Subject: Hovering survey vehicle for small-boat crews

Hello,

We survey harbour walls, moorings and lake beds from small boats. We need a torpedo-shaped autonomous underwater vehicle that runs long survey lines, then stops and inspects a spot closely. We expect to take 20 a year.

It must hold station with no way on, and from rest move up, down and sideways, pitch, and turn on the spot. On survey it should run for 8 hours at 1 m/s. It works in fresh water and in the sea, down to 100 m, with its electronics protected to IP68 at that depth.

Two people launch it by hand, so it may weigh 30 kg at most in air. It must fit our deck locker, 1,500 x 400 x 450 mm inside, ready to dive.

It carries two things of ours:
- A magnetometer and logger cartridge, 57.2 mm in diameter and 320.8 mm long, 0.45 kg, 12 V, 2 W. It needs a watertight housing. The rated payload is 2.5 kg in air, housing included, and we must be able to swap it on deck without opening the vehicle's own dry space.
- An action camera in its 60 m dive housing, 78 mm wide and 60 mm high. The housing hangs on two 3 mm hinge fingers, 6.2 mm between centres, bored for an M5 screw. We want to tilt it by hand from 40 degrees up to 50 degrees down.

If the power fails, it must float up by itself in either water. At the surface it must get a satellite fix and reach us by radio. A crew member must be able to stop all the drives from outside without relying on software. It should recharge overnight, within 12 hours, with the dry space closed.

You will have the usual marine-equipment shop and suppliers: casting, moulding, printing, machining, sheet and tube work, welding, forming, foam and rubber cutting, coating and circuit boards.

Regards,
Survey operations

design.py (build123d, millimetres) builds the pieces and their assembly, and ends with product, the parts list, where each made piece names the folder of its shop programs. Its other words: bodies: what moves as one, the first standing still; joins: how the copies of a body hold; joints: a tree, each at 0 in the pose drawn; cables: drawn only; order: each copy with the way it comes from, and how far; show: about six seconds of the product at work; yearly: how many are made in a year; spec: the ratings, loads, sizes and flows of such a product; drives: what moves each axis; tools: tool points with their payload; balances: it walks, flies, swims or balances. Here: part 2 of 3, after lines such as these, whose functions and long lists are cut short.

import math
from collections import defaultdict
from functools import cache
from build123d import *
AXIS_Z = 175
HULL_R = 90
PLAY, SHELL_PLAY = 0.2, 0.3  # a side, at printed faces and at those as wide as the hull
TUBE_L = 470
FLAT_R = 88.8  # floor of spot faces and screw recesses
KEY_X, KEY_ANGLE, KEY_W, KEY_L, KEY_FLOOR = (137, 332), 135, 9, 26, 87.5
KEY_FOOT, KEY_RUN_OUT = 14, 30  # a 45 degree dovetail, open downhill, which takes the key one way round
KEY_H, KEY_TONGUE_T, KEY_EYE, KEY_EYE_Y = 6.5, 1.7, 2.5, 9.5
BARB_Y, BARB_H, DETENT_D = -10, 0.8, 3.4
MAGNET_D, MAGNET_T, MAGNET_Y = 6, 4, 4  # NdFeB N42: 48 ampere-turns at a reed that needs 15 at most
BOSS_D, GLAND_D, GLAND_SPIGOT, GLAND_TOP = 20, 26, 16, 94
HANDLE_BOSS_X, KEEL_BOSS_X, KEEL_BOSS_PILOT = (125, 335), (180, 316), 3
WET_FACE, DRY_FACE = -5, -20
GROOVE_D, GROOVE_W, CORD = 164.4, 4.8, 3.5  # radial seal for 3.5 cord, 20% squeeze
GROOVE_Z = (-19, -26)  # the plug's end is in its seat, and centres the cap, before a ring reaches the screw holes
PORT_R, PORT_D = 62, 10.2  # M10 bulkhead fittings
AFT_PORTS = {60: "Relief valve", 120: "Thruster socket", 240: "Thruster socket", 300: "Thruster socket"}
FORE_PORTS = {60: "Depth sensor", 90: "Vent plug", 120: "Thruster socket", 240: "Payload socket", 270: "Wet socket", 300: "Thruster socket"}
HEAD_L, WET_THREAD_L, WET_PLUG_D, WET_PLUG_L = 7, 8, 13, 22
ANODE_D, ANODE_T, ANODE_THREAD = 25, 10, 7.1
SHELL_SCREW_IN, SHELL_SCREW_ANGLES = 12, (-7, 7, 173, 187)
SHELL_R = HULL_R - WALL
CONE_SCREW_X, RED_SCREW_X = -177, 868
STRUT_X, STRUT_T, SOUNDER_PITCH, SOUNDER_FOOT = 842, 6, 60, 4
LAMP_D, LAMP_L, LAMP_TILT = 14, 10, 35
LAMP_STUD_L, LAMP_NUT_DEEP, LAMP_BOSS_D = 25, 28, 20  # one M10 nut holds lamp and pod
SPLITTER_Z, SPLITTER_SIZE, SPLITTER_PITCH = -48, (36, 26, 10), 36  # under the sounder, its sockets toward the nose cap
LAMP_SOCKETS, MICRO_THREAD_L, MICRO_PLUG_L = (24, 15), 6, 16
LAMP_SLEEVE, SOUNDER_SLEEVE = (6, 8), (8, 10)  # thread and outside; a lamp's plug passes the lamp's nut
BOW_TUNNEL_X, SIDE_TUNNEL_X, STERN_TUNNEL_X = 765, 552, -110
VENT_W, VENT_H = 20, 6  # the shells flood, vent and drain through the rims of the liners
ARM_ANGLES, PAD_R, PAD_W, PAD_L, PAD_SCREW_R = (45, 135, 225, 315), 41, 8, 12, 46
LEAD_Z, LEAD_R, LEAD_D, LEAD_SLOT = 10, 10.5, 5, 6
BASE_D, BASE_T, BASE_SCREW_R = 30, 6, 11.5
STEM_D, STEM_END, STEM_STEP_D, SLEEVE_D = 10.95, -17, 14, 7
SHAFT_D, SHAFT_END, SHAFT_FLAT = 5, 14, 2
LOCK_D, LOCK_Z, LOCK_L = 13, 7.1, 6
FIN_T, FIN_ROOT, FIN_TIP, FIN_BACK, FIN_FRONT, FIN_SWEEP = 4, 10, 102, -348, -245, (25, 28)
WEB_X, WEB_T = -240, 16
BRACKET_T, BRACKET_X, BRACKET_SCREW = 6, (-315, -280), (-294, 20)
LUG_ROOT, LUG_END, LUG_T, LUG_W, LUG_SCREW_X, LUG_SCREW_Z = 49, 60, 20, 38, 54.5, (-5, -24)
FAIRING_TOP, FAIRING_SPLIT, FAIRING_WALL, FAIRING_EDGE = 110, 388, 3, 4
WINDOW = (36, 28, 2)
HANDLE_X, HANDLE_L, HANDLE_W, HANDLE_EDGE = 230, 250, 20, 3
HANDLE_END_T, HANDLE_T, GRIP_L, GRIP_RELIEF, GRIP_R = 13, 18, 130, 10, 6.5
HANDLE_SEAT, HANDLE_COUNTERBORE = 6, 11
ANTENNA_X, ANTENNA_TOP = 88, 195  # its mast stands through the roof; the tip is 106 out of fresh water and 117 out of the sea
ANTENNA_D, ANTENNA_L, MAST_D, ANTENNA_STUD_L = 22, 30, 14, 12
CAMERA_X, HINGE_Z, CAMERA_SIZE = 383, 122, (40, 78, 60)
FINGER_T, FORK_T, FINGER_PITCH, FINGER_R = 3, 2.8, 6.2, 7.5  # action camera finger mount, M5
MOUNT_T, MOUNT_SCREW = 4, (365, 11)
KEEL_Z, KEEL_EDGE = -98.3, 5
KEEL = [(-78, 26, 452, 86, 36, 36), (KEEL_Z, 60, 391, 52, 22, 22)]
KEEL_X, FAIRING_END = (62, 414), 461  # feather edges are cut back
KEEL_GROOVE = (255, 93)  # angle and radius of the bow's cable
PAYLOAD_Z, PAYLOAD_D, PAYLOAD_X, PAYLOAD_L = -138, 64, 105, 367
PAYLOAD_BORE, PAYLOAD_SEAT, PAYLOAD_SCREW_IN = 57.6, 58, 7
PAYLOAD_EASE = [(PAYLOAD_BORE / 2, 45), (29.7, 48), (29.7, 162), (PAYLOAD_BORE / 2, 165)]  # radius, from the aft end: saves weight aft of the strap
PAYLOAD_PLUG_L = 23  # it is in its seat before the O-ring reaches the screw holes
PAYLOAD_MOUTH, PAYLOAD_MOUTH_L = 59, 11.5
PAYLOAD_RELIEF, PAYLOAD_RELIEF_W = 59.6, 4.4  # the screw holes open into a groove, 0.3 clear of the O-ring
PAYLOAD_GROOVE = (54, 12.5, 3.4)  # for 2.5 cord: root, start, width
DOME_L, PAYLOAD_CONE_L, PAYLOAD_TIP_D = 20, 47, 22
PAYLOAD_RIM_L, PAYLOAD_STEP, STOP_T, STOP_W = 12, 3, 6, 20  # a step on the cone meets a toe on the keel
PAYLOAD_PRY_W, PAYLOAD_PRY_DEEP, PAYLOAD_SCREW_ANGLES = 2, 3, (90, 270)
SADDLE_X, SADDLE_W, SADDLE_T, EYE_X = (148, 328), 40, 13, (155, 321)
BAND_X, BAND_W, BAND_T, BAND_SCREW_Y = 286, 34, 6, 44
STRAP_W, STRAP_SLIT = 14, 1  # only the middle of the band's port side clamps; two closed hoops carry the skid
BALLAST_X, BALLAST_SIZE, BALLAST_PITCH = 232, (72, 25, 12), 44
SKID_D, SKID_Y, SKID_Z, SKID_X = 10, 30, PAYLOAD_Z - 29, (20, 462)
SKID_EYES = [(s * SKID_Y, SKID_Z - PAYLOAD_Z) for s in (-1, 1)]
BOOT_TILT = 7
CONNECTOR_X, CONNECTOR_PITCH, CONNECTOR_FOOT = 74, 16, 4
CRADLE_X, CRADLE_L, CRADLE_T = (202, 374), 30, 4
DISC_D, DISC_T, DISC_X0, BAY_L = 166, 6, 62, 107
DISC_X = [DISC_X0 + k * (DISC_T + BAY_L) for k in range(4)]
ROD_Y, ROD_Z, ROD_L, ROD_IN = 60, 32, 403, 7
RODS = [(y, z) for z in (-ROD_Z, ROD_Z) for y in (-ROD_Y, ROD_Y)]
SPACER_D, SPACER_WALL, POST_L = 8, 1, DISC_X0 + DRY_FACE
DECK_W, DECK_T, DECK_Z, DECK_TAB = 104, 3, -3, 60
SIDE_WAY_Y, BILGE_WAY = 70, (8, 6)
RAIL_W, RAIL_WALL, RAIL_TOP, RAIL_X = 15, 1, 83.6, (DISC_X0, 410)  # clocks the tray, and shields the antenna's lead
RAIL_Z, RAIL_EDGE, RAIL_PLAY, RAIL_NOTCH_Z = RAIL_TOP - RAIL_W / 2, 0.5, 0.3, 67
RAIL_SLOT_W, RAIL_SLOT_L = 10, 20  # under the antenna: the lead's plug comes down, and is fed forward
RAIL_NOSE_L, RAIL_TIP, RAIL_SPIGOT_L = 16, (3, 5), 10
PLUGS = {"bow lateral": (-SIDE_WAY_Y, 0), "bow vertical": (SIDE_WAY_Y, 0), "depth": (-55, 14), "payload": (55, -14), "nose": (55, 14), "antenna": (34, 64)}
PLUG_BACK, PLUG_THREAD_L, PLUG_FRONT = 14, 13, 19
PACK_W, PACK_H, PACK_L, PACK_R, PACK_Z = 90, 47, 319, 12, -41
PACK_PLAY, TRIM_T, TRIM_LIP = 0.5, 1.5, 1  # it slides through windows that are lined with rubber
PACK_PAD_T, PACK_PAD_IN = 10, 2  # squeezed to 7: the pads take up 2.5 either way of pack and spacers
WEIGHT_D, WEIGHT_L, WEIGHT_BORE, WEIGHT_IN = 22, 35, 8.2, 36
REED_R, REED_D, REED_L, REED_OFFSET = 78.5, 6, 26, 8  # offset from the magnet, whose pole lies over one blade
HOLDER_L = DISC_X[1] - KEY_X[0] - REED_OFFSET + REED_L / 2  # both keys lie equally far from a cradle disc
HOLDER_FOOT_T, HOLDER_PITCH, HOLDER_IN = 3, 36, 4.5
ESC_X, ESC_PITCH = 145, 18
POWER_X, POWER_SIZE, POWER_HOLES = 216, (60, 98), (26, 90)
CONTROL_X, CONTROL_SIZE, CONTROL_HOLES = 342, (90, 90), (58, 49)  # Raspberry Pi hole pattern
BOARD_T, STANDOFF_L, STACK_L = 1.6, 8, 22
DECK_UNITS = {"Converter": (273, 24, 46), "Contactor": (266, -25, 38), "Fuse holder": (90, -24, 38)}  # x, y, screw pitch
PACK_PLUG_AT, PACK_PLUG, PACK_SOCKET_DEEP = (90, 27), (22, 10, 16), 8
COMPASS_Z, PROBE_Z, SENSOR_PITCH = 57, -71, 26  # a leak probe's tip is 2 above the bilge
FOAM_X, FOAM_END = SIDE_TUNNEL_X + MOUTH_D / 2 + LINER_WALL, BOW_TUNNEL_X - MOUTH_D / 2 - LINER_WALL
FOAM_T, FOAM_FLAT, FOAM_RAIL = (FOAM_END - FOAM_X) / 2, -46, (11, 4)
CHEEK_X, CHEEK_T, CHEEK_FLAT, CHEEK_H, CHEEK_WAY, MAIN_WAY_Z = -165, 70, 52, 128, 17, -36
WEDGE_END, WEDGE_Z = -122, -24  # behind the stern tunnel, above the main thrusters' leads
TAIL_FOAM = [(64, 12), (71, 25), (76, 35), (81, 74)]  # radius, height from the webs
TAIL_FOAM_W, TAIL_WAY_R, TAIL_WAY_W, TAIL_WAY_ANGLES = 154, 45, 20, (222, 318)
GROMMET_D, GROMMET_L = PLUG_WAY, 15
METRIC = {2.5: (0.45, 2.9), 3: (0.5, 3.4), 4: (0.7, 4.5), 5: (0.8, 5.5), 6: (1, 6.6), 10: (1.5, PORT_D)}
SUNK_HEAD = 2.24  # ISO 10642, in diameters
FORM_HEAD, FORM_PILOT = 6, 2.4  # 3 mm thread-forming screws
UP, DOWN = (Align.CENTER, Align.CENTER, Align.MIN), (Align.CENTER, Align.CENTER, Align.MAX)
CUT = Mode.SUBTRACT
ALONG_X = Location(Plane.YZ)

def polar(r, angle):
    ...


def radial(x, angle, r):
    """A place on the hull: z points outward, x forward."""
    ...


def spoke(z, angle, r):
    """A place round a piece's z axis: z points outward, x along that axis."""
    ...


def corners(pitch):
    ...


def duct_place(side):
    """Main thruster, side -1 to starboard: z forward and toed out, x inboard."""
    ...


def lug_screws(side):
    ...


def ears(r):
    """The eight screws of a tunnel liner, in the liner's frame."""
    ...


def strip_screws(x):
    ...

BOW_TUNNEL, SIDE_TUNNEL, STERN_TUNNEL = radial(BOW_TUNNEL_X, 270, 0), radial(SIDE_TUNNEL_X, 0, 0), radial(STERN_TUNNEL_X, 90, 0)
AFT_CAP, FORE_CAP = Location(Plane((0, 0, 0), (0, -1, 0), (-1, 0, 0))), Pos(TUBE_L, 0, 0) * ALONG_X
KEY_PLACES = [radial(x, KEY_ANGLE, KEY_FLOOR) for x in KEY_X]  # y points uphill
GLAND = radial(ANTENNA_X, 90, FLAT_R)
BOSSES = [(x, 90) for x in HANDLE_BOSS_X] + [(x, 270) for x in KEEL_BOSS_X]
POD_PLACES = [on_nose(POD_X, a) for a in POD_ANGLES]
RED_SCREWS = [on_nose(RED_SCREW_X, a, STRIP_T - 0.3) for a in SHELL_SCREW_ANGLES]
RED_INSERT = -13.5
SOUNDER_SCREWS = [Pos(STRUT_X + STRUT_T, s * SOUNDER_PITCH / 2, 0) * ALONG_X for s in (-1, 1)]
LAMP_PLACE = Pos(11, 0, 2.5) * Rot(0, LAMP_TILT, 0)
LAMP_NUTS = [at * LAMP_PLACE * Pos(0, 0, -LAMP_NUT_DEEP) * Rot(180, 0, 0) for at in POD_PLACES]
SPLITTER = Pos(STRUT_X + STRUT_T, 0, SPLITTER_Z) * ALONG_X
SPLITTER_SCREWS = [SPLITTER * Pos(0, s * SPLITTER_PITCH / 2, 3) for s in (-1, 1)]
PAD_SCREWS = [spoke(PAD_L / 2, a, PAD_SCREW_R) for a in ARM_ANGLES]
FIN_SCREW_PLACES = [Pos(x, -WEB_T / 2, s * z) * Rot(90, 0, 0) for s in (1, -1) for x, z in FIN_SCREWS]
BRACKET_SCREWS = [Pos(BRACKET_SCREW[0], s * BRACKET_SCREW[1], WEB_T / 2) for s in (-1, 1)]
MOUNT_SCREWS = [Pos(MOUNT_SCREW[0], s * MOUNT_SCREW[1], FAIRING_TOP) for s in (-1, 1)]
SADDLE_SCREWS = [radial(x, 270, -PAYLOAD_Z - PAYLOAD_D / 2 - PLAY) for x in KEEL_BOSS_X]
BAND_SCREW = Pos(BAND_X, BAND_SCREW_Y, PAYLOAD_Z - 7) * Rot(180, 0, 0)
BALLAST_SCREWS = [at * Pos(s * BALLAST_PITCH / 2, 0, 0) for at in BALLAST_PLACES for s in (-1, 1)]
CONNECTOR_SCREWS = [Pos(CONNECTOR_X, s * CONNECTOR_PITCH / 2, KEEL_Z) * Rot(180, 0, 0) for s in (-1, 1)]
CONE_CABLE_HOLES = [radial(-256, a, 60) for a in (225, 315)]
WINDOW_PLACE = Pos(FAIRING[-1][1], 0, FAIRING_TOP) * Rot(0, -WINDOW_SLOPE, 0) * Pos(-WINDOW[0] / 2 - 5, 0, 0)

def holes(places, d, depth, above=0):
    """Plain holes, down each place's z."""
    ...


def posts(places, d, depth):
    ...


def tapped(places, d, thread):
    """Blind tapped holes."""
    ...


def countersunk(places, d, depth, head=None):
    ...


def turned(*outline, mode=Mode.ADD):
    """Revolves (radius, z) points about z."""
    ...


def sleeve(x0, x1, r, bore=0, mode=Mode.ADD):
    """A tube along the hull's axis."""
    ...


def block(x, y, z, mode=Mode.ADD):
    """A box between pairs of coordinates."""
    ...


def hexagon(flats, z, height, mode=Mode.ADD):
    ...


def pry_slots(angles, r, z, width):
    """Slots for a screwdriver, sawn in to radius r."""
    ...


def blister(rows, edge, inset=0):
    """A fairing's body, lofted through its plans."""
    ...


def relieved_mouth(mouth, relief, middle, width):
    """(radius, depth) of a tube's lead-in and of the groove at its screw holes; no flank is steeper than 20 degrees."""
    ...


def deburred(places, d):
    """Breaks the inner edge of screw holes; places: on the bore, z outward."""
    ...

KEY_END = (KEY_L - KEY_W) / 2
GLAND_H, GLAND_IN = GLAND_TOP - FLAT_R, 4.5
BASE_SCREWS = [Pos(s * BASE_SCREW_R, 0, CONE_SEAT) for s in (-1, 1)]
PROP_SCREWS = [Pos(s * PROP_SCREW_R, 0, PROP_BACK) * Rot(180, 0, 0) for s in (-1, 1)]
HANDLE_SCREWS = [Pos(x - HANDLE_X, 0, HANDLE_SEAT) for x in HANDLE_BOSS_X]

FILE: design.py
def handle_outline():
    end = HANDLE_L / 2
    with BuildSketch() as outline:
        with BuildLine():
            Polyline((-end, HANDLE_END_T), (-end, 0), (end, 0), (end, HANDLE_END_T))
            ThreePointArc((end, HANDLE_END_T), (0, HANDLE_T), (-end, HANDLE_END_T))
        make_face()
        RectangleRounded(GRIP_L, 2 * GRIP_RELIEF, GRIP_R, mode=CUT)
        fillet(outline.vertices().filter_by(lambda v: abs(v.Y) < 0.1), HANDLE_EDGE + 0.2)
        fillet(outline.vertices().group_by(Axis.Y)[-1], GRIP_R)
    return outline.sketch


def make_handle():
    with BuildPart() as handle:
        extrude(Plane.XZ * handle_outline(), HANDLE_W / 2, both=True)
        fillet([edge for side in handle.faces().filter_by(Plane.XZ) for edge in side.edges()], HANDLE_EDGE)
        holes(HANDLE_SCREWS, 6.6, HANDLE_SEAT)
        holes(HANDLE_SCREWS, HANDLE_COUNTERBORE, 0, HANDLE_T)
    return handle.part


def fingers(offsets, thick, reach):
    """Hinge fingers round the y axis, reaching up or down to their root."""
    for y in offsets:
        with BuildSketch(Plane.XZ.offset(-y)) as finger:
            Circle(FINGER_R)
            with Locations((0, reach / 2)):
                Rectangle(2 * FINGER_R, abs(reach))
        extrude(finger.sketch, thick / 2, both=True)


FORK_Y = FINGER_PITCH + FORK_T / 2
HINGE = Pos(CAMERA_X, 0, HINGE_Z)
ACROSS = Rot(90, 0, 0)  # z to starboard


def make_camera_mount():
    foot = FAIRING_TOP - HINGE_Z
    with BuildPart() as mount:
        with BuildSketch(Plane.XY.offset(foot)):
            with Locations((-7, 0)):
                RectangleRounded(38, 36, 5)
        extrude(amount=MOUNT_T)
        fingers((-FINGER_PITCH, 0, FINGER_PITCH), FORK_T, foot + 1)
        posts([ACROSS * Pos(0, 0, -FORK_Y)], 13, 5)
        holes([ACROSS], 5.3, 20, 20)
        with BuildSketch(Plane.XZ.offset(-FORK_Y - 0.5)):  # holds the nut
            RegularPolygon(4 + PLAY / 2, 6, major_radius=False)
        extrude(amount=-6, mode=CUT)
        countersunk([HINGE.inverse() * at * Pos(0, 0, MOUNT_T) for at in MOUNT_SCREWS], 4, MOUNT_T)
    return mount.part


CAMERA_FLOOR = FINGER_R + 0.8


def make_camera_housing():
    depth, width, height = CAMERA_SIZE
    with BuildPart() as housing:
        block((-depth / 2 + 12, depth / 2 - 2), (-width / 2, width / 2), (CAMERA_FLOOR, CAMERA_FLOOR + height))
        fillet(housing.edges().filter_by(Axis.X), 9)
        port = Pos(depth / 2 + 6, -16, CAMERA_FLOOR + height - 22) * ALONG_X
        with BuildSketch(Plane(port)):  # lens port
            RectangleRounded(36, 36, 6)
        extrude(amount=-8)
        with BuildSketch(Plane(port)):  # its window lies behind a screwed bezel
            RectangleRounded(27, 27, 5)
            with Locations(*corners((31.5, 14)), *corners((14, 31.5))):
                Circle(1)
        extrude(amount=-1.5, mode=CUT)
        posts([Pos(depth / 2 + 2, 22, CAMERA_FLOOR + 18) * ALONG_X], 11, 5)
        posts([Pos(2, 22, CAMERA_FLOOR + height + 4), ACROSS * Pos(2, 32, width / 2 + 4)], 11, 5)  # buttons
        fingers((-FINGER_PITCH / 2, FINGER_PITCH / 2), FINGER_T, CAMERA_FLOOR + 1)
        holes([ACROSS], 5.3, 20, 20)
        with Locations((0, 0, CAMERA_FLOOR + height / 2)):
            Box(depth - 12, width - 12, height - 14, mode=CUT)
    return housing.part


def make_housing_door():
    depth, width, height = CAMERA_SIZE
    with BuildPart() as door:
        block((-depth / 2 + 2, -depth / 2 + 12), (-width / 2, width / 2), (CAMERA_FLOOR, CAMERA_FLOOR + height))
        fillet(door.edges().filter_by(Axis.X), 9)
        with Locations((0, 0, CAMERA_FLOOR + height / 2)):
            Box(depth - 12, width - 12, height - 14, mode=CUT)
    return door.part


def make_camera():
    depth, width, height = CAMERA_SIZE
    with BuildPart() as camera:
        with Locations((0, 0, CAMERA_FLOOR + height / 2)):
            Box(depth - 12, width - 12, height - 14)
        fillet(camera.edges().filter_by(Axis.X), 6)
    return camera.part


def make_housing_latch():
    with BuildPart() as latch:
        with Locations((-4, -8, CAMERA_FLOOR + CAMERA_SIZE[2] + 1)):
            Box(30, 34, 4, align=UP)
        fillet(latch.edges().group_by(Axis.Z)[-1], 2)
        block((-8, 8), (-22, 6), (CAMERA_FLOOR + CAMERA_SIZE[2], CAMERA_FLOOR + CAMERA_SIZE[2] + 1))
    return latch.part


def make_thumbscrew():
    with BuildPart() as screw:
        turned((0, -21), (2.5, -21), (2.5, 0), (5, 0), (5, 18), (7, 21), (7, 32), (0, 32))
        with PolarLocations(8.5, 5):
            with Locations((0, 0, 21)):
                Cylinder(3, 11, align=UP, mode=CUT)
    return screw.part


# ---------------------------------------------------------------- belly

def make_keel_fairing():
    with BuildPart() as keel:
        add(blister(KEEL, KEEL_EDGE))
        sleeve(0, TUBE_L, HULL_R + 0.1, mode=CUT)
        holes([Pos(x, 0, -70) for x in KEEL_BOSS_X], BOSS_D + 2 * SHELL_PLAY, 40)
        holes([Pos(x, 0, -70) for x in KEEL_BOSS_X], BOSS_D + 8, 24)  # room for the welds
        holes(CONNECTOR_SCREWS, 5, 10)
        block(KEEL_X, (-50, 50), (-70, -110), Mode.INTERSECT)
        with BuildSketch(Plane.YZ.offset(PAYLOAD_X - PAYLOAD_RIM_L)):  # the payload's stop
            with Locations((0, KEEL_Z)):
                Rectangle(STOP_W, SADDLE_T, align=(Align.CENTER, Align.MAX))
            with Locations((0, PAYLOAD_Z)):
                Circle(PAYLOAD_D / 2 - PAYLOAD_STEP + 0.5, mode=CUT)
        extrude(amount=-STOP_T)
        with BuildSketch(Plane.YZ):
            with Locations(polar(KEEL_GROOVE[1] - 2, KEEL_GROOVE[0])):
                SlotOverall(LEAD_D + 5, LEAD_D + 1, rotation=KEEL_GROOVE[0])
        extrude(amount=TUBE_L, mode=CUT)
    return keel.part


def make_payload_saddle():
    with BuildPart() as saddle:
        block(SADDLE_X, (-SADDLE_W / 2, SADDLE_W / 2), (KEEL_Z, KEEL_Z - SADDLE_T))
        for x in EYE_X:  # eyes for lashing the cables
            block((x - 4, x + 4), (-29, 29), (KEEL_Z, KEEL_Z - 3))
            rings = [Pos(x, y, KEEL_Z - 5) * ACROSS for y in (-33, 29)]
            posts(rings, 15, 4)
            holes(rings, 7, 4)
        with BuildSketch(Plane.YZ.offset(BAND_X - BAND_W / 2)):
            with Locations((0, PAYLOAD_Z)):
                Circle(PAYLOAD_D / 2 + BAND_T)
                Rectangle(2 * PAYLOAD_D, PAYLOAD_D + 2 * CRADLE_T, mode=Mode.INTERSECT)
                Trapezoid(PAYLOAD_D + 2 * BAND_T, KEEL_Z - PAYLOAD_Z, 72, align=(Align.CENTER, Align.MIN))
                with Locations((BAND_SCREW_Y - 3, 0.5)):
                    RectangleRounded(18, 15, 2)
                with Locations(*SKID_EYES):
                    Circle(SKID_D / 2 + 3)
                    Circle(SKID_D / 2 + PLAY, mode=CUT)
        extrude(amount=BAND_W)
        strap = (BAND_X - STRAP_W / 2, BAND_X + STRAP_W / 2)
        for x0, x1, play in ((0, strap[0], SHELL_PLAY), (*strap, 0.05), (strap[1], TUBE_L, SHELL_PLAY)):
            holes([Pos(x1, 0, PAYLOAD_Z) * ALONG_X], PAYLOAD_D + 2 * play, x1 - x0)
        with Locations(Pos(BAND_X + BAND_W / 2, 0, PAYLOAD_Z) * ALONG_X):  # lead-in
            Cone(PAYLOAD_D / 2, PAYLOAD_D / 2 + 1.5, 3, align=DOWN, mode=CUT)
        block(strap, (0, 60), (PAYLOAD_Z - 1, PAYLOAD_Z + 1), CUT)
        for x, s in zip(strap, (-1, 1)):
            block((x, x + s * STRAP_SLIT), (0, 60), (PAYLOAD_Z - 50, PAYLOAD_Z + 1), CUT)
        with BuildSketch(Plane.YZ.offset(strap[0])):  # the strap passes inside the skid
            with Locations((SKID_Y, SKID_Z)):
                Circle(SKID_D / 2 + 4)
            with Locations((0, PAYLOAD_Z)):
                Circle(PAYLOAD_D / 2 + CRADLE_T, mode=CUT)
        extrude(amount=STRAP_W, mode=CUT)
        holes([radial(x, 270, -KEEL_Z + KEEL_BOSS_PILOT) for x in KEEL_BOSS_X], BOSS_D + 2 * PLAY, KEEL_BOSS_PILOT)
        countersunk(SADDLE_SCREWS, 5, 6)
        holes(BALLAST_SCREWS, 5, 6.5)
        holes([BAND_SCREW], 4.5, 7)
        holes([BAND_SCREW * Pos(0, 0, -7)], 5, 9)
    return saddle.part


def make_ballast_block():
    length, thick, height = BALLAST_SIZE
    with BuildPart() as ballast:
        Box(length, height, thick, align=UP)
        with GridLocations(BALLAST_PITCH, 0, 2, 1):
            Hole(METRIC[4][1] / 2)
    return ballast.part


def payload_bore():
    return [*relieved_mouth(PAYLOAD_MOUTH, PAYLOAD_RELIEF, PAYLOAD_SCREW_IN, PAYLOAD_RELIEF_W), (PAYLOAD_SEAT / 2, PAYLOAD_MOUTH_L),
            (PAYLOAD_SEAT / 2, PAYLOAD_PLUG_L + 1), (PAYLOAD_BORE / 2, PAYLOAD_PLUG_L + 2)]


PAYLOAD_SCREWS, PAYLOAD_HOLE_ENDS = ([spoke(z, a, r) for z in (PAYLOAD_SCREW_IN, PAYLOAD_L - PAYLOAD_SCREW_IN) for a in PAYLOAD_SCREW_ANGLES]
                                     for r in (PAYLOAD_D / 2 - PLAY, PAYLOAD_RELIEF / 2))
PLUG_LAND_R = PAYLOAD_MOUTH / 2 - 0.1
PLUG_SCREWS, PLUG_THREAD = [spoke(-PAYLOAD_SCREW_IN, a, PLUG_LAND_R) for a in PAYLOAD_SCREW_ANGLES], 9
PENETRATOR_L = 23


def make_payload_tube():
    with BuildPart() as tube:
        turned((PAYLOAD_D / 2, 0), *payload_bore(), *PAYLOAD_EASE, *[(r, PAYLOAD_L - z) for r, z in payload_bore()[::-1]], (PAYLOAD_D / 2, PAYLOAD_L))
        countersunk(PAYLOAD_SCREWS, 3, 4)
        deburred(PAYLOAD_HOLE_ENDS, 3)
    return tube.part


def plug_outline():
    r = PAYLOAD_SEAT / 2 - 0.05
    return [(r - 0.5, -PAYLOAD_PLUG_L), (r, 1.5 - PAYLOAD_PLUG_L), (r, 1 - PAYLOAD_MOUTH_L), (PLUG_LAND_R, 2 - PAYLOAD_MOUTH_L), (PLUG_LAND_R, 0), (PAYLOAD_D / 2, 0)]


def plug_features():
    d, start, width = PAYLOAD_GROOVE
    turned((d / 2, -start), (d / 2, -start - width), (PAYLOAD_D, -start - width), (PAYLOAD_D, -start), mode=CUT)
    tapped(PLUG_SCREWS, 3, PLUG_THREAD)
    pry_slots(PAYLOAD_SCREW_ANGLES, PAYLOAD_D / 2 - PAYLOAD_PRY_DEEP, 0, PAYLOAD_PRY_W)


DOME_R = 16


def make_payload_dome():
    with BuildPart() as cap:
        turned((0, -PAYLOAD_PLUG_L), *plug_outline(), (PAYLOAD_D / 2, DOME_L), (0, DOME_L))
        fillet(cap.edges().group_by(Axis.Z)[-1], DOME_R)
        plug_features()
    return cap.part


def payload_cone_outline():
    return [(PAYLOAD_TIP_D / 2, PAYLOAD_CONE_L), (PAYLOAD_D / 2 - PAYLOAD_STEP, PAYLOAD_RIM_L), (PAYLOAD_D / 2, PAYLOAD_RIM_L), (PAYLOAD_D / 2, 0)]


def make_payload_cone():
    with BuildPart() as cap:
        turned((0, -PAYLOAD_PLUG_L), *plug_outline()[:-1], *payload_cone_outline()[::-1], (0, PAYLOAD_CONE_L))
        plug_features()
        Hole(4.25)
        holes([Pos(0, 0, PAYLOAD_CONE_L)], 10, PENETRATOR_L + 3)  # M10
    return cap.part


def make_skid():
    length = SKID_X[1] - SKID_X[0]
    with BuildPart() as skid:
        with BuildLine() as path:
            Line((length, -SKID_Y), (0, -SKID_Y))
            ThreePointArc((0, -SKID_Y), (-SKID_Y, 0), (0, SKID_Y))
            Line((0, SKID_Y), (length, SKID_Y))
        with BuildSketch(Plane.YZ.offset(length)):
            with Locations((-SKID_Y, 0)):
                Circle(SKID_D / 2)
        sweep(path=path.line)
        chamfer(skid.edges().group_by(Axis.X)[-1], 1)
    return skid.part


def make_skid_cradle():
    with BuildPart() as cradle:
        with BuildSketch(Plane.YZ):
            Circle(PAYLOAD_D / 2 + CRADLE_T)
            with Locations((0, 30)):
                Rectangle(80, 80, mode=CUT)
            with Locations(*SKID_EYES):
                Circle(SKID_D / 2 + 3)
                Circle(SKID_D / 2 + PLAY, mode=CUT)
            Circle(PAYLOAD_D / 2 + SHELL_PLAY, mode=CUT)
        extrude(amount=CRADLE_L / 2, both=True)
        with Locations(Pos(CRADLE_L / 2, 0, 0) * ALONG_X):  # lead-in
            Cone(PAYLOAD_D / 2, PAYLOAD_D / 2 + 1.5, 3, align=DOWN, mode=CUT)
    return cradle.part


BOOT = Pos(KEEL_X[0] - 1, 0, KEEL_Z - 6) * Rot(0, -BOOT_TILT, 0)


def make_belly_connector():
    """The moulded fork of the payload's harness; it hangs on the keel, and nothing of it enters the hull."""
    with BuildPart() as fork:
        with BuildSketch(Plane(BOOT)):
            Polygon((15, 0), (15, 3.8), (8, 3.8), (0, 5), (-29, 6.5), (-37, 15), (-43, 16), (-55, 16), (-63, 12), (-67, 8), (-67, 0), align=None)
        revolve(axis=Axis(BOOT.position, Plane(BOOT).x_dir))
        with BuildSketch(Plane.XY.offset(KEEL_Z)):
            with Locations((CONNECTOR_X - 3, 0)):
                RectangleRounded(18, CONNECTOR_PITCH + 12, 4)
        extrude(amount=-CONNECTOR_FOOT)
        holes(CONNECTOR_SCREWS, 4.5, 0, CONNECTOR_FOOT)
    return fork.part


# ---------------------------------------------------------------- tray; a disc's x and y are the hull's y and z

def pack_outline(grow=0):
    with BuildSketch() as outline:
        RectangleRounded(PACK_W + 2 * grow, PACK_H + 2 * grow, PACK_R + grow)
    return outline.sketch


def reed_place(x, way):
    """On a disc's face at x, in line with the keys' magnets: z points the way of the holder, x outward."""
    under = (radial(x, KEY_ANGLE, REED_R) * Pos(0, MAGNET_Y, 0)).position
    return Location(Plane(under, (0, *polar(1, KEY_ANGLE)), (way, 0, 0)))


REED_PLACES = [reed_place(DISC_X[1], -1), reed_place(DISC_X[2] + DISC_T, 1)]
HOLDER_SCREWS = [Pos(-HOLDER_IN, s * HOLDER_PITCH / 2, HOLDER_FOOT_T) for s in (-1, 1)]
HOLDER_HOLES = [(p.Y, p.Z) for p in ((REED_PLACES[0] * at).position for at in HOLDER_SCREWS)]


def disc(middle):
    with BuildPart() as part:
        with BuildSketch():
            Circle(DISC_D / 2)
            with Locations((0, DECK_Z - DECK_T / 2)):
                Rectangle((DECK_W if middle else DECK_TAB) + 2 * PLAY, DECK_T + 2 * PLAY, mode=CUT)
            if middle:
                with Locations((0, 28)):
                    RectangleRounded(92, 66, 3, mode=CUT)
                add(pack_outline(PACK_PLAY + TRIM_T).moved(Pos(0, PACK_Z)), mode=CUT)
                with Locations(*HOLDER_HOLES):
                    Circle(2.3 / 2, mode=CUT)
                with Locations((-SIDE_WAY_Y, 0), (SIDE_WAY_Y, 0)):
                    Circle(6, mode=CUT)
            else:
                with Locations((0, 27.5)):
                    RectangleRounded(92, 45, 10, mode=CUT)
                Rectangle(DECK_TAB - 12, 12, mode=CUT)
                with Locations((0, PACK_Z)):
                    RectangleRounded(PACK_W - 30, PACK_H - 24, 10, mode=CUT)
                with Locations(*COMPASS_HOLES, *PROBE_HOLES):
                    Circle(2.3 / 2, mode=CUT)
                with Locations(*PLUGS.values()):
                    Circle(PORT_D / 2 + PLAY, mode=CUT)
            with Locations((0, DISC_D / 2)):  # rides on the guide rail
                RectangleRounded(RAIL_W + 2 * RAIL_PLAY, DISC_D - 2 * RAIL_NOTCH_Z, 1.5, mode=CUT)
            with Locations((0, -DISC_D / 2)):  # bilge water passes
                RectangleRounded(BILGE_WAY[0], 2 * BILGE_WAY[1], 2, mode=CUT)
            with Locations(*RODS):
                Circle(5.5 / 2, mode=CUT)
        extrude(amount=DISC_T)
    return part.part


COMPASS_HOLES, PROBE_HOLES = ([(s * SENSOR_PITCH / 2, z) for s in (-1, 1)] for z in (COMPASS_Z, PROBE_Z))


def make_end_disc():
    return disc(False)


def make_cradle_disc():
    return disc(True)


def make_pack_pad():
    with BuildPart() as pad:
        extrude(pack_outline(-PACK_PAD_IN), PACK_PAD_T)
    return pad.part


def make_guide_rail():
    with BuildPart() as rail:
        with BuildSketch(Plane.YZ.offset(RAIL_X[0])):
            RectangleRounded(RAIL_W, RAIL_W, RAIL_EDGE)
            Rectangle(RAIL_W - 2 * RAIL_WALL, RAIL_W - 2 * RAIL_WALL, mode=CUT)
        extrude(amount=RAIL_X[1] - RAIL_X[0])
        holes([Pos(ANTENNA_X, 0, RAIL_W / 2)], PORT_D, RAIL_W)  # the antenna's stud locates it
        with BuildSketch():
            with Locations((ANTENNA_X + RAIL_SLOT_L / 2, 0)):
                SlotCenterToCenter(RAIL_SLOT_L, RAIL_SLOT_W)
        extrude(amount=-RAIL_W, mode=CUT)
    return rail.part


def make_rail_nose():
    """Finds the discs' notches, and turns the tray upright."""
    spigot = RAIL_W - 2 * RAIL_WALL - PLAY
    with BuildPart() as nose:
        with BuildSketch(Plane.YZ):
            Rectangle(RAIL_W, RAIL_W)
        with BuildSketch(Plane.YZ.offset(-RAIL_NOSE_L)):
            with Locations((0, (RAIL_W - RAIL_TIP[1]) / 2)):
                Rectangle(*RAIL_TIP)
        loft()
        block((0, RAIL_SPIGOT_L), (-spigot / 2, spigot / 2), (-spigot / 2, spigot / 2))
        chamfer(nose.edges().group_by(Axis.X)[-1], 1)
    return nose.part


def deck_holes():
    """Tapped holes by size."""
    boards = [(POWER_X + x, y) for x, y in corners(POWER_HOLES)] + [(CONTROL_X + x, y) for x, y in corners(CONTROL_HOLES)]
    return {2.5: boards, 3: [(x, y + s * pitch / 2) for x, y, pitch in DECK_UNITS.values() for s in (-1, 1)]}


def make_deck():
    with BuildPart() as deck:
        with BuildSketch():
            with Locations(((DISC_X[0] + DISC_T + DISC_X[-1]) / 2, 0)):
                RectangleRounded(DISC_X[-1] - DISC_X[0] - DISC_T - PLAY, DECK_W, 2)
                RectangleRounded(DISC_X[-1] - DISC_X[0] + DISC_T, DECK_TAB, 2)
            with Locations(PACK_PLUG_AT):
                RectangleRounded(PACK_PLUG[0] + 5, PACK_PLUG[1] + 4, 2, mode=CUT)
            for d, spots in deck_holes().items():
                with Locations(*spots):
                    Circle(d / 2, mode=CUT)
        extrude(amount=DECK_T)
    return deck.part


def spacer(length):
    with BuildPart() as tube:
        Cylinder(SPACER_D / 2, length, align=UP)
        Hole(SPACER_D / 2 - SPACER_WALL)
    return tube.part


def make_tray_post():
    return spacer(POST_L)


def make_tray_spacer():
    return spacer(BAY_L)


def make_trim_weight():
    with BuildPart() as weight:
        Cylinder(WEIGHT_D / 2, WEIGHT_L, align=UP)
        chamfer(weight.edges().group_by(Axis.Z)[-1], 0.5)
        Hole(WEIGHT_BORE / 2)
        holes([spoke(WEIGHT_L / 2, 0, WEIGHT_D / 2)], 4, WEIGHT_D / 2)  # M4
    return weight.part


def make_reed_holder():
    """Stands on a cradle disc, x outward; the reed goes in to a shoulder."""
    r = REED_D / 2 + PLAY
    with BuildPart() as holder:
        with BuildSketch():
            with Locations((-HOLDER_IN, 0)):
                SlotCenterToCenter(HOLDER_PITCH, 9, rotation=90)
        extrude(amount=HOLDER_FOOT_T)
        Cylinder(r + 1, HOLDER_L, align=UP)
        with BuildSketch(Plane.XZ):  # rib
            Polygon((-r, 0), (-r, HOLDER_L - 4), (-r - 1.5, HOLDER_L - 4), (-HOLDER_IN - 3, HOLDER_FOOT_T), (-HOLDER_IN - 3, 0), align=None)
        extrude(amount=1.5, both=True)
        holes([Pos(0, 0, HOLDER_L)], 2 * r, REED_L)
        Hole(r - 1)
        holes(HOLDER_SCREWS, 3.4, HOLDER_FOOT_T)
    return holder.part


def make_magnet_key():
    """Slides up its dovetail until the tongue's barb clicks in; a thumb or the lanyard draws it down again."""
    foot, neck = KEY_FOOT - 2 * PLAY, KEY_W - 2 * PLAY
    with BuildPart() as key:
        with BuildSketch():
            SlotCenterToCenter(2 * KEY_END, foot, rotation=90)
        extrude(amount=(foot - neck) / 2, taper=45)
        with BuildSketch():
            SlotCenterToCenter(2 * KEY_END, foot - 1.4, rotation=90)
        extrude(amount=KEY_H, mode=Mode.INTERSECT)
        with BuildSketch():
            SlotCenterToCenter(2 * KEY_END, neck, rotation=90)
        extrude(amount=KEY_H)
        block((-KEY_FOOT, KEY_FOOT), (-KEY_L, 0), (0, KEY_H), CUT)
        with BuildSketch():
            SlotCenterToCenter(2 * KEY_END, neck, rotation=90)
        extrude(amount=KEY_TONGUE_T)
        with Locations((0, BARB_Y, 0)):
            Cone(0.3, DETENT_D / 2 - 0.1, BARB_H, align=DOWN)
        holes([Pos(0, MAGNET_Y, MAGNET_T + PLAY)], MAGNET_D + PLAY, MAGNET_T + PLAY)
        holes([Pos(0, KEY_EYE_Y, KEY_H - KEY_EYE) * ALONG_X], KEY_EYE, KEY_FOOT, KEY_FOOT)
    return key.part


def board(size, pitch):
    with BuildPart() as plate:
        with BuildSketch():
            Rectangle(*size)
            with Locations(*corners(pitch)):
                Circle(2.7 / 2, mode=CUT)
        extrude(amount=BOARD_T)
    return plate.part


def make_power_board():
    return board(POWER_SIZE, POWER_HOLES)


def make_control_board():
    return board(CONTROL_SIZE, CONTROL_HOLES)


FOAM_R = SHELL_R - SHELL_PLAY


def make_bow_foam():
    with BuildPart() as foam:
        with BuildSketch():
            Circle(FOAM_R)
            with Locations((0, FOAM_FLAT - HULL_R / 2)):  # the cables pass below
                Rectangle(2 * HULL_R, HULL_R, mode=CUT)
            with Locations((0, FOAM_R)):  # and air along the crown
                Circle(VENT_W / 2, mode=CUT)
        extrude(amount=FOAM_T)
    return foam.part


def make_stern_foam():
    with BuildPart() as foam:
        with BuildSketch():
            Circle(SHELL_R - 0.1)
            with Locations((CHEEK_FLAT + HULL_R / 2, 0)):
                Rectangle(HULL_R, CHEEK_H, mode=Mode.INTERSECT)
            with Locations((CHEEK_FLAT - CHEEK_WAY / 2, MAIN_WAY_Z), (CHEEK_FLAT, LEAD_Z)):  # ways for the thrusters' leads and their plugs
                SlotCenterToCenter(CHEEK_WAY, CHEEK_WAY, mode=CUT)
        extrude(amount=CHEEK_T / 2, both=True)
    return foam.part


def make_tunnel_foam():
    with BuildPart() as foam:
        with BuildSketch():
            with Locations((CHEEK_X, 0)):
                Rectangle(WEDGE_END - CHEEK_X, 2 * CHEEK_FLAT - 0.1, align=(Align.MIN, Align.CENTER))
            with Locations((STERN_TUNNEL_X, 0)):
                Circle(PAD_SCREW_R + 2 * SHELL_PLAY, mode=CUT)
        extrude(amount=CHEEK_T)
    return foam.part


def tail_foam_outline(r):
    with BuildSketch() as outline:
        Circle(r)
        Rectangle(TAIL_FOAM_W, 2 * HULL_R, mode=Mode.INTERSECT)  # passes the inserts' bosses
        for angle in TAIL_WAY_ANGLES:  # ways for the main thrusters' leads
            SlotCenterPoint(polar(HULL_R, angle), polar(TAIL_WAY_R, angle), TAIL_WAY_W, mode=CUT)
    return outline.sketch


def make_tail_foam():
    with BuildPart() as foam:
        for (r, top), foot in zip(TAIL_FOAM, (0, *[height for _, height in TAIL_FOAM])):
            extrude(tail_foam_outline(r).moved(Pos(0, 0, foot)), top - foot)
    return foam.part


# ---------------------------------------------------------------- bought units

PACK_X = (DISC_X[0] + DISC_T + DISC_X[-1]) / 2


def make_battery():
    with BuildPart() as pack:
        extrude(Plane.YZ * pack_outline(), PACK_L / 2, both=True)
        chamfer(pack.edges().group_by(Axis.X)[0] + pack.edges().group_by(Axis.X)[-1], 1)
        with BuildSketch(Plane.XY.offset(PACK_H / 2)):  # its socket lies flush, and passes the discs
            with Locations((PACK_PLUG_AT[0] - PACK_X, PACK_PLUG_AT[1])):
                RectangleRounded(PACK_PLUG[0] - 2, PACK_PLUG[1] - 2, 2)
        extrude(amount=-PACK_SOCKET_DEEP, mode=CUT)
    return pack.part


def make_edge_trim():
    with BuildPart() as trim:
        extrude(pack_outline(PACK_PLAY + TRIM_T + 0.1), DISC_T)
        for z in (-TRIM_LIP, DISC_T):
            extrude(pack_outline(PACK_PLAY + TRIM_T + TRIM_LIP).moved(Pos(0, 0, z)), TRIM_LIP)
        extrude(pack_outline(PACK_PLAY), 2 * DISC_T, both=True, mode=CUT)
        chamfer([edge for k in (0, -1) for edge in trim.faces().sort_by(Axis.Z)[k].inner_wires()[0].edges()], TRIM_LIP)
    return trim.part


def make_battery_plug():
    with BuildPart() as plug:
        with BuildSketch():
            RectangleRounded(*PACK_PLUG[:2], 2)
        extrude(amount=PACK_PLUG[2])
        with BuildSketch():
            RectangleRounded(PACK_PLUG[0] - 1.96, PACK_PLUG[1] - 1.96, 2)
        extrude(amount=0.5 - PACK_SOCKET_DEEP)
    return plug.part

def brick(length, width, height, pitch=0):
    """A potted module, with a foot for two M3 screws if it has a pitch."""
    with BuildPart() as unit:
        with BuildSketch():
            RectangleRounded(length, width, 2)
        extrude(amount=height)
        if pitch:
            with BuildSketch():
                SlotCenterToCenter(pitch, 9, rotation=90)
            extrude(amount=3)
            holes([Pos(0, s * pitch / 2, 3) for s in (-1, 1)], 3.4, 3)
    return unit.part


def make_computer():
    with BuildPart() as computer:
        with BuildSketch():
            with Locations((10, 0)):
                RectangleRounded(85, 56, 3)
            with Locations(*corners(CONTROL_HOLES)):
                Circle(2.7 / 2, mode=CUT)
        extrude(amount=BOARD_T)
        for y in (-19, -1, 17):  # USB and Ethernet
            block((35, 53), (y - 7, y + 7), (BOARD_T, 16))
        block((-25, 25), (22, 27), (BOARD_T, 10))
        block((-11, 4), (-5, 10), (BOARD_T, 8))
    return computer.part


def make_sounder():
    with BuildPart() as sounder:
        turned((0, 0), (24, 0), (24, 34), (21, 40), (0, 40))
        with BuildSketch():
            SlotCenterToCenter(SOUNDER_PITCH, 12)
        extrude(amount=SOUNDER_FOOT)
        holes([Pos(s * SOUNDER_PITCH / 2, 0, SOUNDER_FOOT) for s in (-1, 1)], 4.5, SOUNDER_FOOT)
    return sounder.part


def fitting(head, top, thread=PENETRATOR_L):
    """An M10 bulkhead fitting with a groove for its face seal; top: (diameter, height) above the head."""
    with BuildPart() as part:
        hexagon(head, 0, HEAD_L)
        posts([Pos(0, 0, HEAD_L + top[1])], top[0], top[1])
        posts([Pos(0, 0, 0)], 10, thread)
        turned((6, 0), (7.8, 0), (7.8, 1.2), (6, 1.2), mode=CUT)
    return part.part


def make_antenna():
    with BuildPart() as antenna:
        add(fitting(24, (MAST_D, ANTENNA_TOP - GLAND_TOP - HEAD_L - 5), ANTENNA_STUD_L))  # the mast ends inside the dome
        posts([Pos(0, 0, ANTENNA_TOP - GLAND_TOP)], ANTENNA_D, ANTENNA_L)
        fillet(antenna.edges().group_by(Axis.Z)[-1], 7)
    return antenna.part


def wet_plug(sleeve_sizes, length=WET_PLUG_L, thread_l=WET_THREAD_L):
    bore, r = (d / 2 for d in sleeve_sizes)
    with BuildPart() as plug:
        turned((bore, 0), (r, 0), (r, thread_l + 6), (bore - 1, length), (0, length), (0, thread_l + 1), (bore, thread_l + 1))
    return plug.part


SPLITTER_SOCKETS = [(Pos(0, 0, SPLITTER_SIZE[2]), SOUNDER_SLEEVE), *[(Pos(x, y, SPLITTER_SIZE[2]), LAMP_SLEEVE) for x, y in corners(LAMP_SOCKETS)]]


def make_splitter():
    with BuildPart() as splitter:
        add(brick(*SPLITTER_SIZE, SPLITTER_PITCH))
        for at, (d, _) in SPLITTER_SOCKETS:
            posts([at * Pos(0, 0, MICRO_THREAD_L)], d, MICRO_THREAD_L)
    return splitter.part


def make_lamp():
    with BuildPart() as lamp:
        turned((0, 0), (LAMP_D / 2, 0), (LAMP_D / 2, -LAMP_L), (5, -LAMP_L), (5, -LAMP_L - LAMP_STUD_L), (0, -LAMP_L - LAMP_STUD_L))
        holes([Pos(0, 0, 0)], LAMP_D - 4, 0.5)  # the lens lies behind its bezel
    return lamp.part


def rod(d, length):
    with BuildPart() as part:
        Cylinder(d / 2, length, align=DOWN)
    return part.part


def make_panel_plug():
    with BuildPart() as plug:
        turned((0, -PLUG_FRONT), (4.2, -PLUG_FRONT), (4.2, -PLUG_THREAD_L), (5, -PLUG_THREAD_L), (5, 0), (5, PLUG_BACK), (0, PLUG_BACK))
        hexagon(14, 0, 3)
    return plug.part


def make_grommet():
    bore, waist, lip = LEAD_D / 2 + 0.1, GROMMET_D / 2 + 0.2, GROMMET_D / 2 + 1
    with BuildPart() as grommet:
        turned((bore, 0), (lip, 0), (lip, -1), (waist, -1), (waist, 1 - GROMMET_L), (lip, 1 - GROMMET_L), (bore + 2, -GROMMET_L), (bore, -GROMMET_L))
    return grommet.part


def o_ring(bore, cord):
    with BuildPart() as ring:
        Torus((bore + cord) / 2, cord / 2)
    return ring.part


def ring(outside, bore, length, align):
    with BuildPart() as part:
        Cylinder(outside / 2, length, align=align)
        if bore:
            Hole(bore / 2)
    return part.part


def nut(d, flats, height):
    with BuildPart() as part:
        hexagon(flats, 0, height)
        Hole(d / 2)
    return part.part


def make_lock_nut():
    with BuildPart() as part:
        hexagon(8, 0, 4.7)
        turned((0, 4.7), (3.75, 4.7), (3.2, 6.2), (0, 6.2))
        Hole(2.5)
    return part.part


def standoff(length):
    with BuildPart() as part:
        hexagon(5, 0, length)
        posts([Pos(0, 0, 0)], 2.5, 6)
        holes([Pos(0, 0, length)], 2.5, 6)
    return part.part


def screw(kind, d, length):
    head = {"socket": [(0.88 * d, 0), (0.88 * d, d), (0, d)],
            "button": [(0.95 * d, 0), (0.95 * d, 0.1 * d), (0.8 * d, 0.32 * d), (0.42 * d, 0.55 * d), (0, 0.55 * d)],
            "pan": [(0.95 * d, 0), (0.95 * d, 0.45 * d), (0.6 * d, 0.8 * d), (0, 0.8 * d)],
            "sunk": [(SUNK_HEAD * d / 2, 0), (0, 0)],
            "forming": [(FORM_HEAD / 2, 0), (0, 0)],
            "set": [(0, 0)]}[kind]
    neck = d / 2 - head[0][0] if kind in ("sunk", "forming") else 0
    with BuildPart() as part:
        turned((0, -length), (0.4 * d, -length), (d / 2, 0.12 * d - length), (d / 2, neck), *head)
        hexagon((0.5 if kind == "set" else 0.62) * d, head[-1][1], -0.4 * d, CUT)
    return part.part


# ---------------------------------------------------------------- the copies, in the order of assembly

# Screws in metal go in with medium thread-locker, the propellers' and collars' with strong.
HULL = Pos(0, 0, AXIS_Z)
FORE, AFT, ABOVE, BELOW, STARBOARD = (1, 0, 0), (-1, 0, 0), (0, 0, 1), (0, 0, -1), (0, -1, 0)
places, order, joins, bodies, joints, drives = defaultdict(list), [], [], {"hull": []}, [], []


def z_of(at, sign=1):
    return [round(sign * v, 6) for v in Plane(at).z_dir]


def point(at):
    return [round(v, 3) for v in (HULL * at).position]


def copy_of(piece, at):
    places[piece].append(HULL * at)
    return f"{piece}-{len(places[piece])}"


def fit(steps, piece, at, way=None, travel=30, join=None):
    """Adds a copy, which comes down its own z unless a way is given; join: (other copy, how)."""
    name = copy_of(piece, at)
    steps.append({"put": [name], "from": list(way or z_of(at)), "travel": travel})
    if join:
        joins.append([name, *join])
    return name


def group(name):
    order.append({"group": name, "steps": []})
    return order[-1]["steps"]


def bring(steps, name, way, travel):
    steps.append({"put": ["@" + name], "from": list(way), "travel": travel})


def thruster(name, at, prop, shroud, shroud_at):
    """Builds one thruster in its duct or liner, as the group of that name."""
    front, back = z_of(at), z_of(at, -1)
    steps = group(name + " rotor")
    rotor = fit(steps, "Rotor", at)
    turning = [rotor, fit(steps, "Motor shaft", at, back, 45, (rotor, "press"))]
    steps = group(name + " motor")
    base = fit(steps, "Motor base", at)
    fit(steps, "Sleeve bearing", at * Pos(0, 0, BASE_T), join=(base, "press"))
    fit(steps, "Sleeve bearing", at * Pos(0, 0, STEM_END) * Rot(180, 0, 0), join=(base, "press"))
    stator = fit(steps, "Stator", at, back, 40, (base, "glue"))
    bring(steps, name + " rotor", back, 45)
    turning.append(fit(steps, "Shaft collar", at * Pos(0, 0, LOCK_Z)))
    turning.append(fit(steps, "Set screw M3x4", at * spoke(LOCK_Z + LOCK_L / 2, 0, SHAFT_FLAT + 4)))
    turning.append(fit(steps, prop, at, back))
    turning += [fit(steps, "Button screw M3x8", at * s) for s in PROP_SCREWS]
    fit(steps, "Spider", at)
    fit(steps, "Motor cone", at)
    for s in BASE_SCREWS:
        fit(steps, "Socket screw M3x20", at * s, travel=45)
    steps = group(name)
    fit(steps, shroud, shroud_at)
    bring(steps, name + " motor", front, 135)
    for s in PAD_SCREWS:
        fit(steps, "Forming screw 3x12", at * s)
    bodies[name + " propeller"] = turning
    joints.append({"name": name, "type": "hinge", "on": "hull", "moves": name + " propeller", "at": point(at), "axis": front})
    drives.append({"joint": name, "by": [stator, rotor], "rated": 0.3, "peak": 0.44, "speed": 19800, "brake": False})  # 0.032 N m an ampere, 14 A


def tunnel(steps, name, at, way, travel):
    bring(steps, name, way, travel)
    for ear in ears(HULL_R - PLAY):
        fit(steps, "Forming screw 3x12", at * ear)


def sealed(steps, piece, at):
    """A fitting with its face seal."""
    fit(steps, "Face O ring", at * Pos(0, 0, 0.6))
    return fit(steps, piece, at)


def closed_cap(name, piece, at, ports):
    steps = group(name)
    fit(steps, piece, at)
    for z in GROOVE_Z:
        fit(steps, "Cap O ring", at * Pos(0, 0, z - GROOVE_W / 2), z_of(at, -1))
    for angle, unit in ports.items():
        sealed(steps, unit, at * Pos(*polar(PORT_R, angle), WET_FACE))
        fit(steps, "Thin nut M10", at * Pos(*polar(PORT_R, angle), DRY_FACE) * Rot(180, 0, 0))
    fit(steps, "Anode", at * Pos(0, 0, WET_FACE))  # its screw is its contact, and goes in dry
    fit(steps, "Socket screw M4x16", at * Pos(0, 0, WET_FACE + ANODE_T))
    return steps


def sensor(steps, piece, face, z):
    """A unit on two tapping screws, on the outer face of an end disc."""
    fit(steps, piece, face * Pos(0, z, 0) * Rot(0, 0, 90))
    for s in (-1, 1):
        fit(steps, "Tapping screw 2.9x9.5", face * Pos(s * SENSOR_PITCH / 2, z, 3))


def across(x, y=0, z=0):
    return Pos(x, y, z) * ALONG_X


STARBOARD_MOTOR, PORT_MOTOR = duct_place(-1), duct_place(1) * Rot(0, 0, 180)
TUNNELS = {"bow vertical": BOW_TUNNEL, "bow lateral": SIDE_TUNNEL, "stern vertical": STERN_TUNNEL}
for name, at in TUNNELS.items():
    thruster(name, at, "Tunnel propeller", "Tunnel liner", at)
thruster("starboard main", STARBOARD_MOTOR, "Right propeller", "Duct", duct_place(-1))
thruster("port main", PORT_MOTOR, "Left propeller", "Port duct", duct_place(1))

# Whatever leads from the tray to the fore cap or the hull's wall is plugged in at the fore disc, with the tray in place.
# Each signal plug has its own key and pin count, and fits no other's socket.
CODED = {"depth": "Depth plug", "nose": "Nose plug", "payload": "Harness plug", "antenna": "Signal plug"}
steps = group("fore disc")
TRAY_END = DISC_X[-1] + DISC_T
fit(steps, "End disc", across(DISC_X[-1]))
for name, at in PLUGS.items():
    fit(steps, CODED.get(name, "Motor plug"), across(DISC_X[-1], *at) * Rot(180, 0, 0))
    fit(steps, "Thin nut M10", across(TRAY_END, *at))
sensor(steps, "Compass", across(TRAY_END), COMPASS_Z)
sensor(steps, "Leak probe", across(TRAY_END), PROBE_Z)

steps = group("aft disc")
fit(steps, "End disc", across(DISC_X[0]))
sensor(steps, "Leak probe", across(DISC_X[0]) * Rot(0, 180, 0), PROBE_Z)

for k, at in enumerate(REED_PLACES, 1):
    steps = group(f"cradle {k}")
    cradle = fit(steps, "Cradle disc", across(DISC_X[k]))
    fit(steps, "Edge trim", across(DISC_X[k], 0, PACK_Z), join=(cradle, "press"))  # held by its lips too
    holder = fit(steps, "Reed holder", at)
    for s in HOLDER_SCREWS:
        fit(steps, "Tapping screw 2.9x9.5", at * s, travel=HOLDER_L + 10)
    fit(steps, "Reed switch", at * Pos(0, 0, HOLDER_L), join=(holder, "glue"))

steps = group("pack")
pack = fit(steps, "Battery", Pos(PACK_X, 0, PACK_Z))
for turn in (0, 180):  # self-adhesive
    fit(steps, "Pack pad", Pos(PACK_X, 0, PACK_Z) * Rot(0, 0, turn) * across(PACK_L / 2), join=(pack, "glue"))

# The tray is built on the aft cap.
steps = closed_cap("tray", "Aft cap", AFT_CAP, AFT_PORTS)
for y, z in RODS:
    fit(steps, "Tie rod", across(-DRY_FACE - ROD_IN + ROD_L, y, z))
    fit(steps, "Tray post", across(-DRY_FACE, y, z), travel=ROD_L)
bring(steps, "aft disc", FORE, ROD_L)
deck = fit(steps, "Deck", Pos(0, 0, DECK_Z - DECK_T), FORE)
WEIGHT_X = [x + DISC_T + WEIGHT_IN for x in DISC_X[:-1]]
for bay, x in enumerate(DISC_X[:-1]):
    for y, z in RODS:
        fit(steps, "Tray spacer", across(x + DISC_T, y, z), travel=ROD_L)
        if z < 0 and bay < 2:
            at = across(WEIGHT_X[bay], y, z) * Rot(0, 0, 0 if y > 0 else 180)
            fit(steps, "Trim weight", at, travel=ROD_L)
            fit(steps, "Set screw M4x6", at * spoke(WEIGHT_L / 2, 0, SPACER_D / 2 + 6))
    if bay < 2:
        bring(steps, f"cradle {bay + 1}", FORE, ROD_L)
bring(steps, "pack", FORE, ROD_L)
bring(steps, "fore disc", FORE, 30)
for y, z in RODS:
    fit(steps, "Washer M5", across(TRAY_END, y, z))
    fit(steps, "Lock nut M5", across(TRAY_END + 1, y, z))
ESC_Y = [k * ESC_PITCH for k in range(-2, 3)]
for y in ESC_Y:
    fit(steps, "Speed controller", Pos(ESC_X, y, DECK_Z), join=(deck, "glue"))  # thermal adhesive
for unit, (x, y, pitch) in DECK_UNITS.items():
    fit(steps, unit, Pos(x, y, DECK_Z))
    for s in (-1, 1):
        fit(steps, "Button screw M3x6", Pos(x, y + s * pitch / 2, DECK_Z + 3))
BOARD_Z = DECK_Z + STANDOFF_L
COMPUTER_Z = BOARD_Z + BOARD_T + STACK_L
for x, y in deck_holes()[2.5]:
    fit(steps, "Short standoff", Pos(x, y, DECK_Z))
fit(steps, "Power board", Pos(POWER_X, 0, BOARD_Z))
steps.append({"put": [copy_of("Control board", Pos(CONTROL_X, 0, BOARD_Z))], "path": [[-1, 0, 4], [0, DISC_D, 0]]})  # from port, under the spacer
for x, y in corners(POWER_HOLES):
    fit(steps, "Board screw", Pos(POWER_X + x, y, BOARD_Z + BOARD_T))
for x, y in corners(CONTROL_HOLES):
    fit(steps, "Long standoff", Pos(CONTROL_X + x, y, BOARD_Z + BOARD_T))
fit(steps, "Computer", Pos(CONTROL_X, 0, COMPUTER_Z))
for x, y in corners(CONTROL_HOLES):
    fit(steps, "Board screw", Pos(CONTROL_X + x, y, COMPUTER_Z + BOARD_T))
fit(steps, "Battery plug", Pos(*PACK_PLUG_AT, PACK_Z + PACK_H / 2), travel=100, join=(pack, "press"))  # last, through the deck

closed_cap("fore cap", "Fore cap", FORE_CAP, FORE_PORTS)

steps = group("nose")
nose = fit(steps, "Nose shell", Pos())
for at in SOUNDER_SCREWS:
    fit(steps, "Insert M4x6", at, join=(nose, "press"))
fit(steps, "Sounder", across(STRUT_X + STRUT_T))
for at in SOUNDER_SCREWS:
    fit(steps, "Socket screw M4x10", at * Pos(0, 0, SOUNDER_FOOT), travel=50)
# With the nose cap off, each lamp, the sounder and the splitter can be unplugged and unscrewed.
fit(steps, "Splitter", SPLITTER)
for at in SPLITTER_SCREWS:
    fit(steps, "Tapping screw 2.9x9.5", at, travel=50)
for at, nut_at in zip(POD_PLACES, LAMP_NUTS):
    fit(steps, "Lamp pod", at)
    fit(steps, "Lamp", at * LAMP_PLACE, travel=45)
    fit(steps, "Thin nut M10", nut_at)
for at, sleeve_sizes in SPLITTER_SOCKETS:
    fit(steps, "Lamp plug" if sleeve_sizes == LAMP_SLEEVE else "Sounder plug", SPLITTER * at)

steps = group("nose cap")
red = fit(steps, "Nose cap", Pos())
for at in RED_SCREWS:
    fit(steps, "Insert M4x6", at * Pos(0, 0, RED_INSERT), join=(red, "press"))

steps = group("bow")
bow = fit(steps, "Bow shell", Pos())
tunnel(steps, "bow vertical", BOW_TUNNEL, AFT, 360)
for k in (1, 0):
    fit(steps, "Bow foam", across(FOAM_X + k * FOAM_T), AFT, 260)
tunnel(steps, "bow lateral", SIDE_TUNNEL, AFT, 150)
bring(steps, "nose", FORE, 30)
joins.append([nose, bow, "glue"])
bring(steps, "nose cap", FORE, 60)

steps = group("tail")
cone = fit(steps, "Tail cone", Pos())
for a in SHELL_SCREW_ANGLES:
    fit(steps, "Insert M4x6", radial(CONE_SCREW_X, a, SHELL_R - 0.5), join=(cone, "press"))
for at in CONE_CABLE_HOLES:
    fit(steps, "Grommet", at * Pos(0, 0, GROMMET_L / 2), join=(cone, "press"))  # held by its lips too
for s in (1, -1):
    fit(steps, "Fin", Rot(s * 90, 0, 0) * Pos(0, 0, -FIN_T / 2), (0, 0, s), 70)
for at in FIN_SCREW_PLACES:
    fit(steps, "Tapping screw 3.5x19", at, travel=70)
fit(steps, "Thruster bracket", Pos(0, 0, -BRACKET_T / 2), STARBOARD, 130)
for at in BRACKET_SCREWS:
    fit(steps, "Socket screw M4x10", at, travel=60)
for side, name in ((-1, "starboard main"), (1, "port main")):
    bring(steps, name, [-v for v in Plane(duct_place(side)).x_dir], 30)
    for p in lug_screws(side):
        fit(steps, "Socket screw M4x12", Pos(p.X, p.Y, LUG_T / 2))
fit(steps, "Tail foam", across(WEB_X), travel=80, join=(cone, "glue"))

steps = group("stern")
stern = fit(steps, "Stern shell", Pos())
for k in (0, 1):
    for turn in (0, 180):
        fit(steps, "Stern foam", across(CHEEK_X + (k + 0.5) * CHEEK_T) * Rot(0, turn, 0), FORE, 180, (stern, "glue"))
fit(steps, "Tunnel foam", Pos(0, 0, WEDGE_Z), AFT, 80, ("Stern foam-1", "glue"))
tunnel(steps, "stern vertical", STERN_TUNNEL, FORE, 180)
bring(steps, "tail", AFT, 40)  # its two plugs are threaded past the liner
SIDES = ((Rot(180, 0, 0), (0, 1, 0)), (Pos(), STARBOARD))
for turn, side in SIDES:
    fit(steps, "Stern strip", turn, side)
for at in strip_screws(CONE_SCREW_X):
    fit(steps, "Button screw M4x12", at)

for k, at in enumerate(KEY_PLACES):  # each magnet is potted in epoxy, north pole outward
    steps = group(f"key {k + 1}")
    key = fit(steps, "Magnet key", at)
    fit(steps, "Magnet", at * Pos(0, MAGNET_Y, PLAY), z_of(at, -1), join=(key, "glue"))

steps = group("fairing")
back = fit(steps, "Dorsal fairing", Pos())
fit(steps, "Fairing nose", Pos(), FORE, join=(back, "glue"))
fit(steps, "Strobe window", WINDOW_PLACE * Pos(0, 0, 0.4 - WINDOW[2]), join=(back, "glue"))
for at in MOUNT_SCREWS:
    fit(steps, "Insert M4x6", at, join=(back, "press"))

steps = group("payload")
PAYLOAD = across(PAYLOAD_X, 0, PAYLOAD_Z)
payload_tube = fit(steps, "Payload tube", PAYLOAD)
fit(steps, "Payload logger", PAYLOAD * Pos(0, 0, PAYLOAD_L - PAYLOAD_PLUG_L - 0.1), travel=PAYLOAD_L)
payload_steps = steps
order.pop()
for piece, at in (("Payload dome", PAYLOAD * Pos(0, 0, PAYLOAD_L)), ("Payload cone", PAYLOAD * Rot(0, 180, 0))):
    steps = group(piece.lower())
    fit(steps, piece, at)
    fit(steps, "Payload O ring", at * Pos(0, 0, -PAYLOAD_GROOVE[1] - PAYLOAD_GROOVE[2] / 2), z_of(at, -1))
    if piece == "Payload cone":
        sealed(steps, "Payload connector", at * Pos(0, 0, PAYLOAD_CONE_L))
    bring(payload_steps, piece.lower(), z_of(at), 30)
for at in PAYLOAD_SCREWS:
    fit(payload_steps, "Countersunk screw M3x10", PAYLOAD * at)
order.append({"group": "payload", "steps": payload_steps})

steps = group("keel")
keel = fit(steps, "Keel fairing", Pos())
for at in CONNECTOR_SCREWS:
    fit(steps, "Insert M4x6", at, join=(keel, "press"))
fit(steps, "Belly connector", Pos(), BELOW)
for at in CONNECTOR_SCREWS:
    fit(steps, "Button screw M4x10", at * Pos(0, 0, CONNECTOR_FOOT))

steps = group("saddle")
saddle = fit(steps, "Payload saddle", Pos())
fit(steps, "Insert M4x6", BAND_SCREW * Pos(0, 0, -15) * Rot(180, 0, 0), join=(saddle, "press"))
for at in BALLAST_SCREWS:
    fit(steps, "Insert M4x6", at, join=(saddle, "press"))

# The skid is bonded into saddle and cradles; the payload slides out forward once the band's screw is slack.
steps = group("skid")
skid = fit(steps, "Skid", Pos(SKID_X[0], 0, SKID_Z))
fit(steps, "Skid cradle", Pos(CRADLE_X[0], 0, PAYLOAD_Z), FORE, 300, (skid, "glue"))
bring(steps, "saddle", FORE, 330)
joins.append([saddle, skid, "glue"])
fit(steps, "Skid cradle", Pos(CRADLE_X[1], 0, PAYLOAD_Z), FORE, 120, (skid, "glue"))

steps = group("rail")
rail = fit(steps, "Guide rail", Pos(0, 0, RAIL_Z))
fit(steps, "Rail nose", Pos(RAIL_X[0], 0, RAIL_Z), AFT, join=(rail, "glue"))

# The vehicle is built up on its pressure tube, which is bored and anodised with its bosses TIG welded on.
# At 100 m its wall bears 15 MPa, a seventh of what the metal keeps beside the welds.
hull = fit(order, "Pressure tube", Pos())
for x, a in BOSSES:
    fit(order, "Handle boss" if a == 90 else "Keel boss", radial(x, a, FLAT_R), join=(hull, "weld"))
fit(order, "Gland boss", GLAND, join=(hull, "weld"))
sealed(order, "Antenna", GLAND * Pos(0, 0, GLAND_H))
# The antenna's lead is drawn through the rail, which is then lifted onto the stud and bonded to the crown with epoxy.
order.append({"put": ["@rail"], "path": [[0, 0, -RAIL_W], [TUBE_L, 0, 0]]})
joins.append([rail, hull, "glue"])
bring(order, "tray", AFT, TUBE_L)
bring(order, "fore cap", FORE, 50)
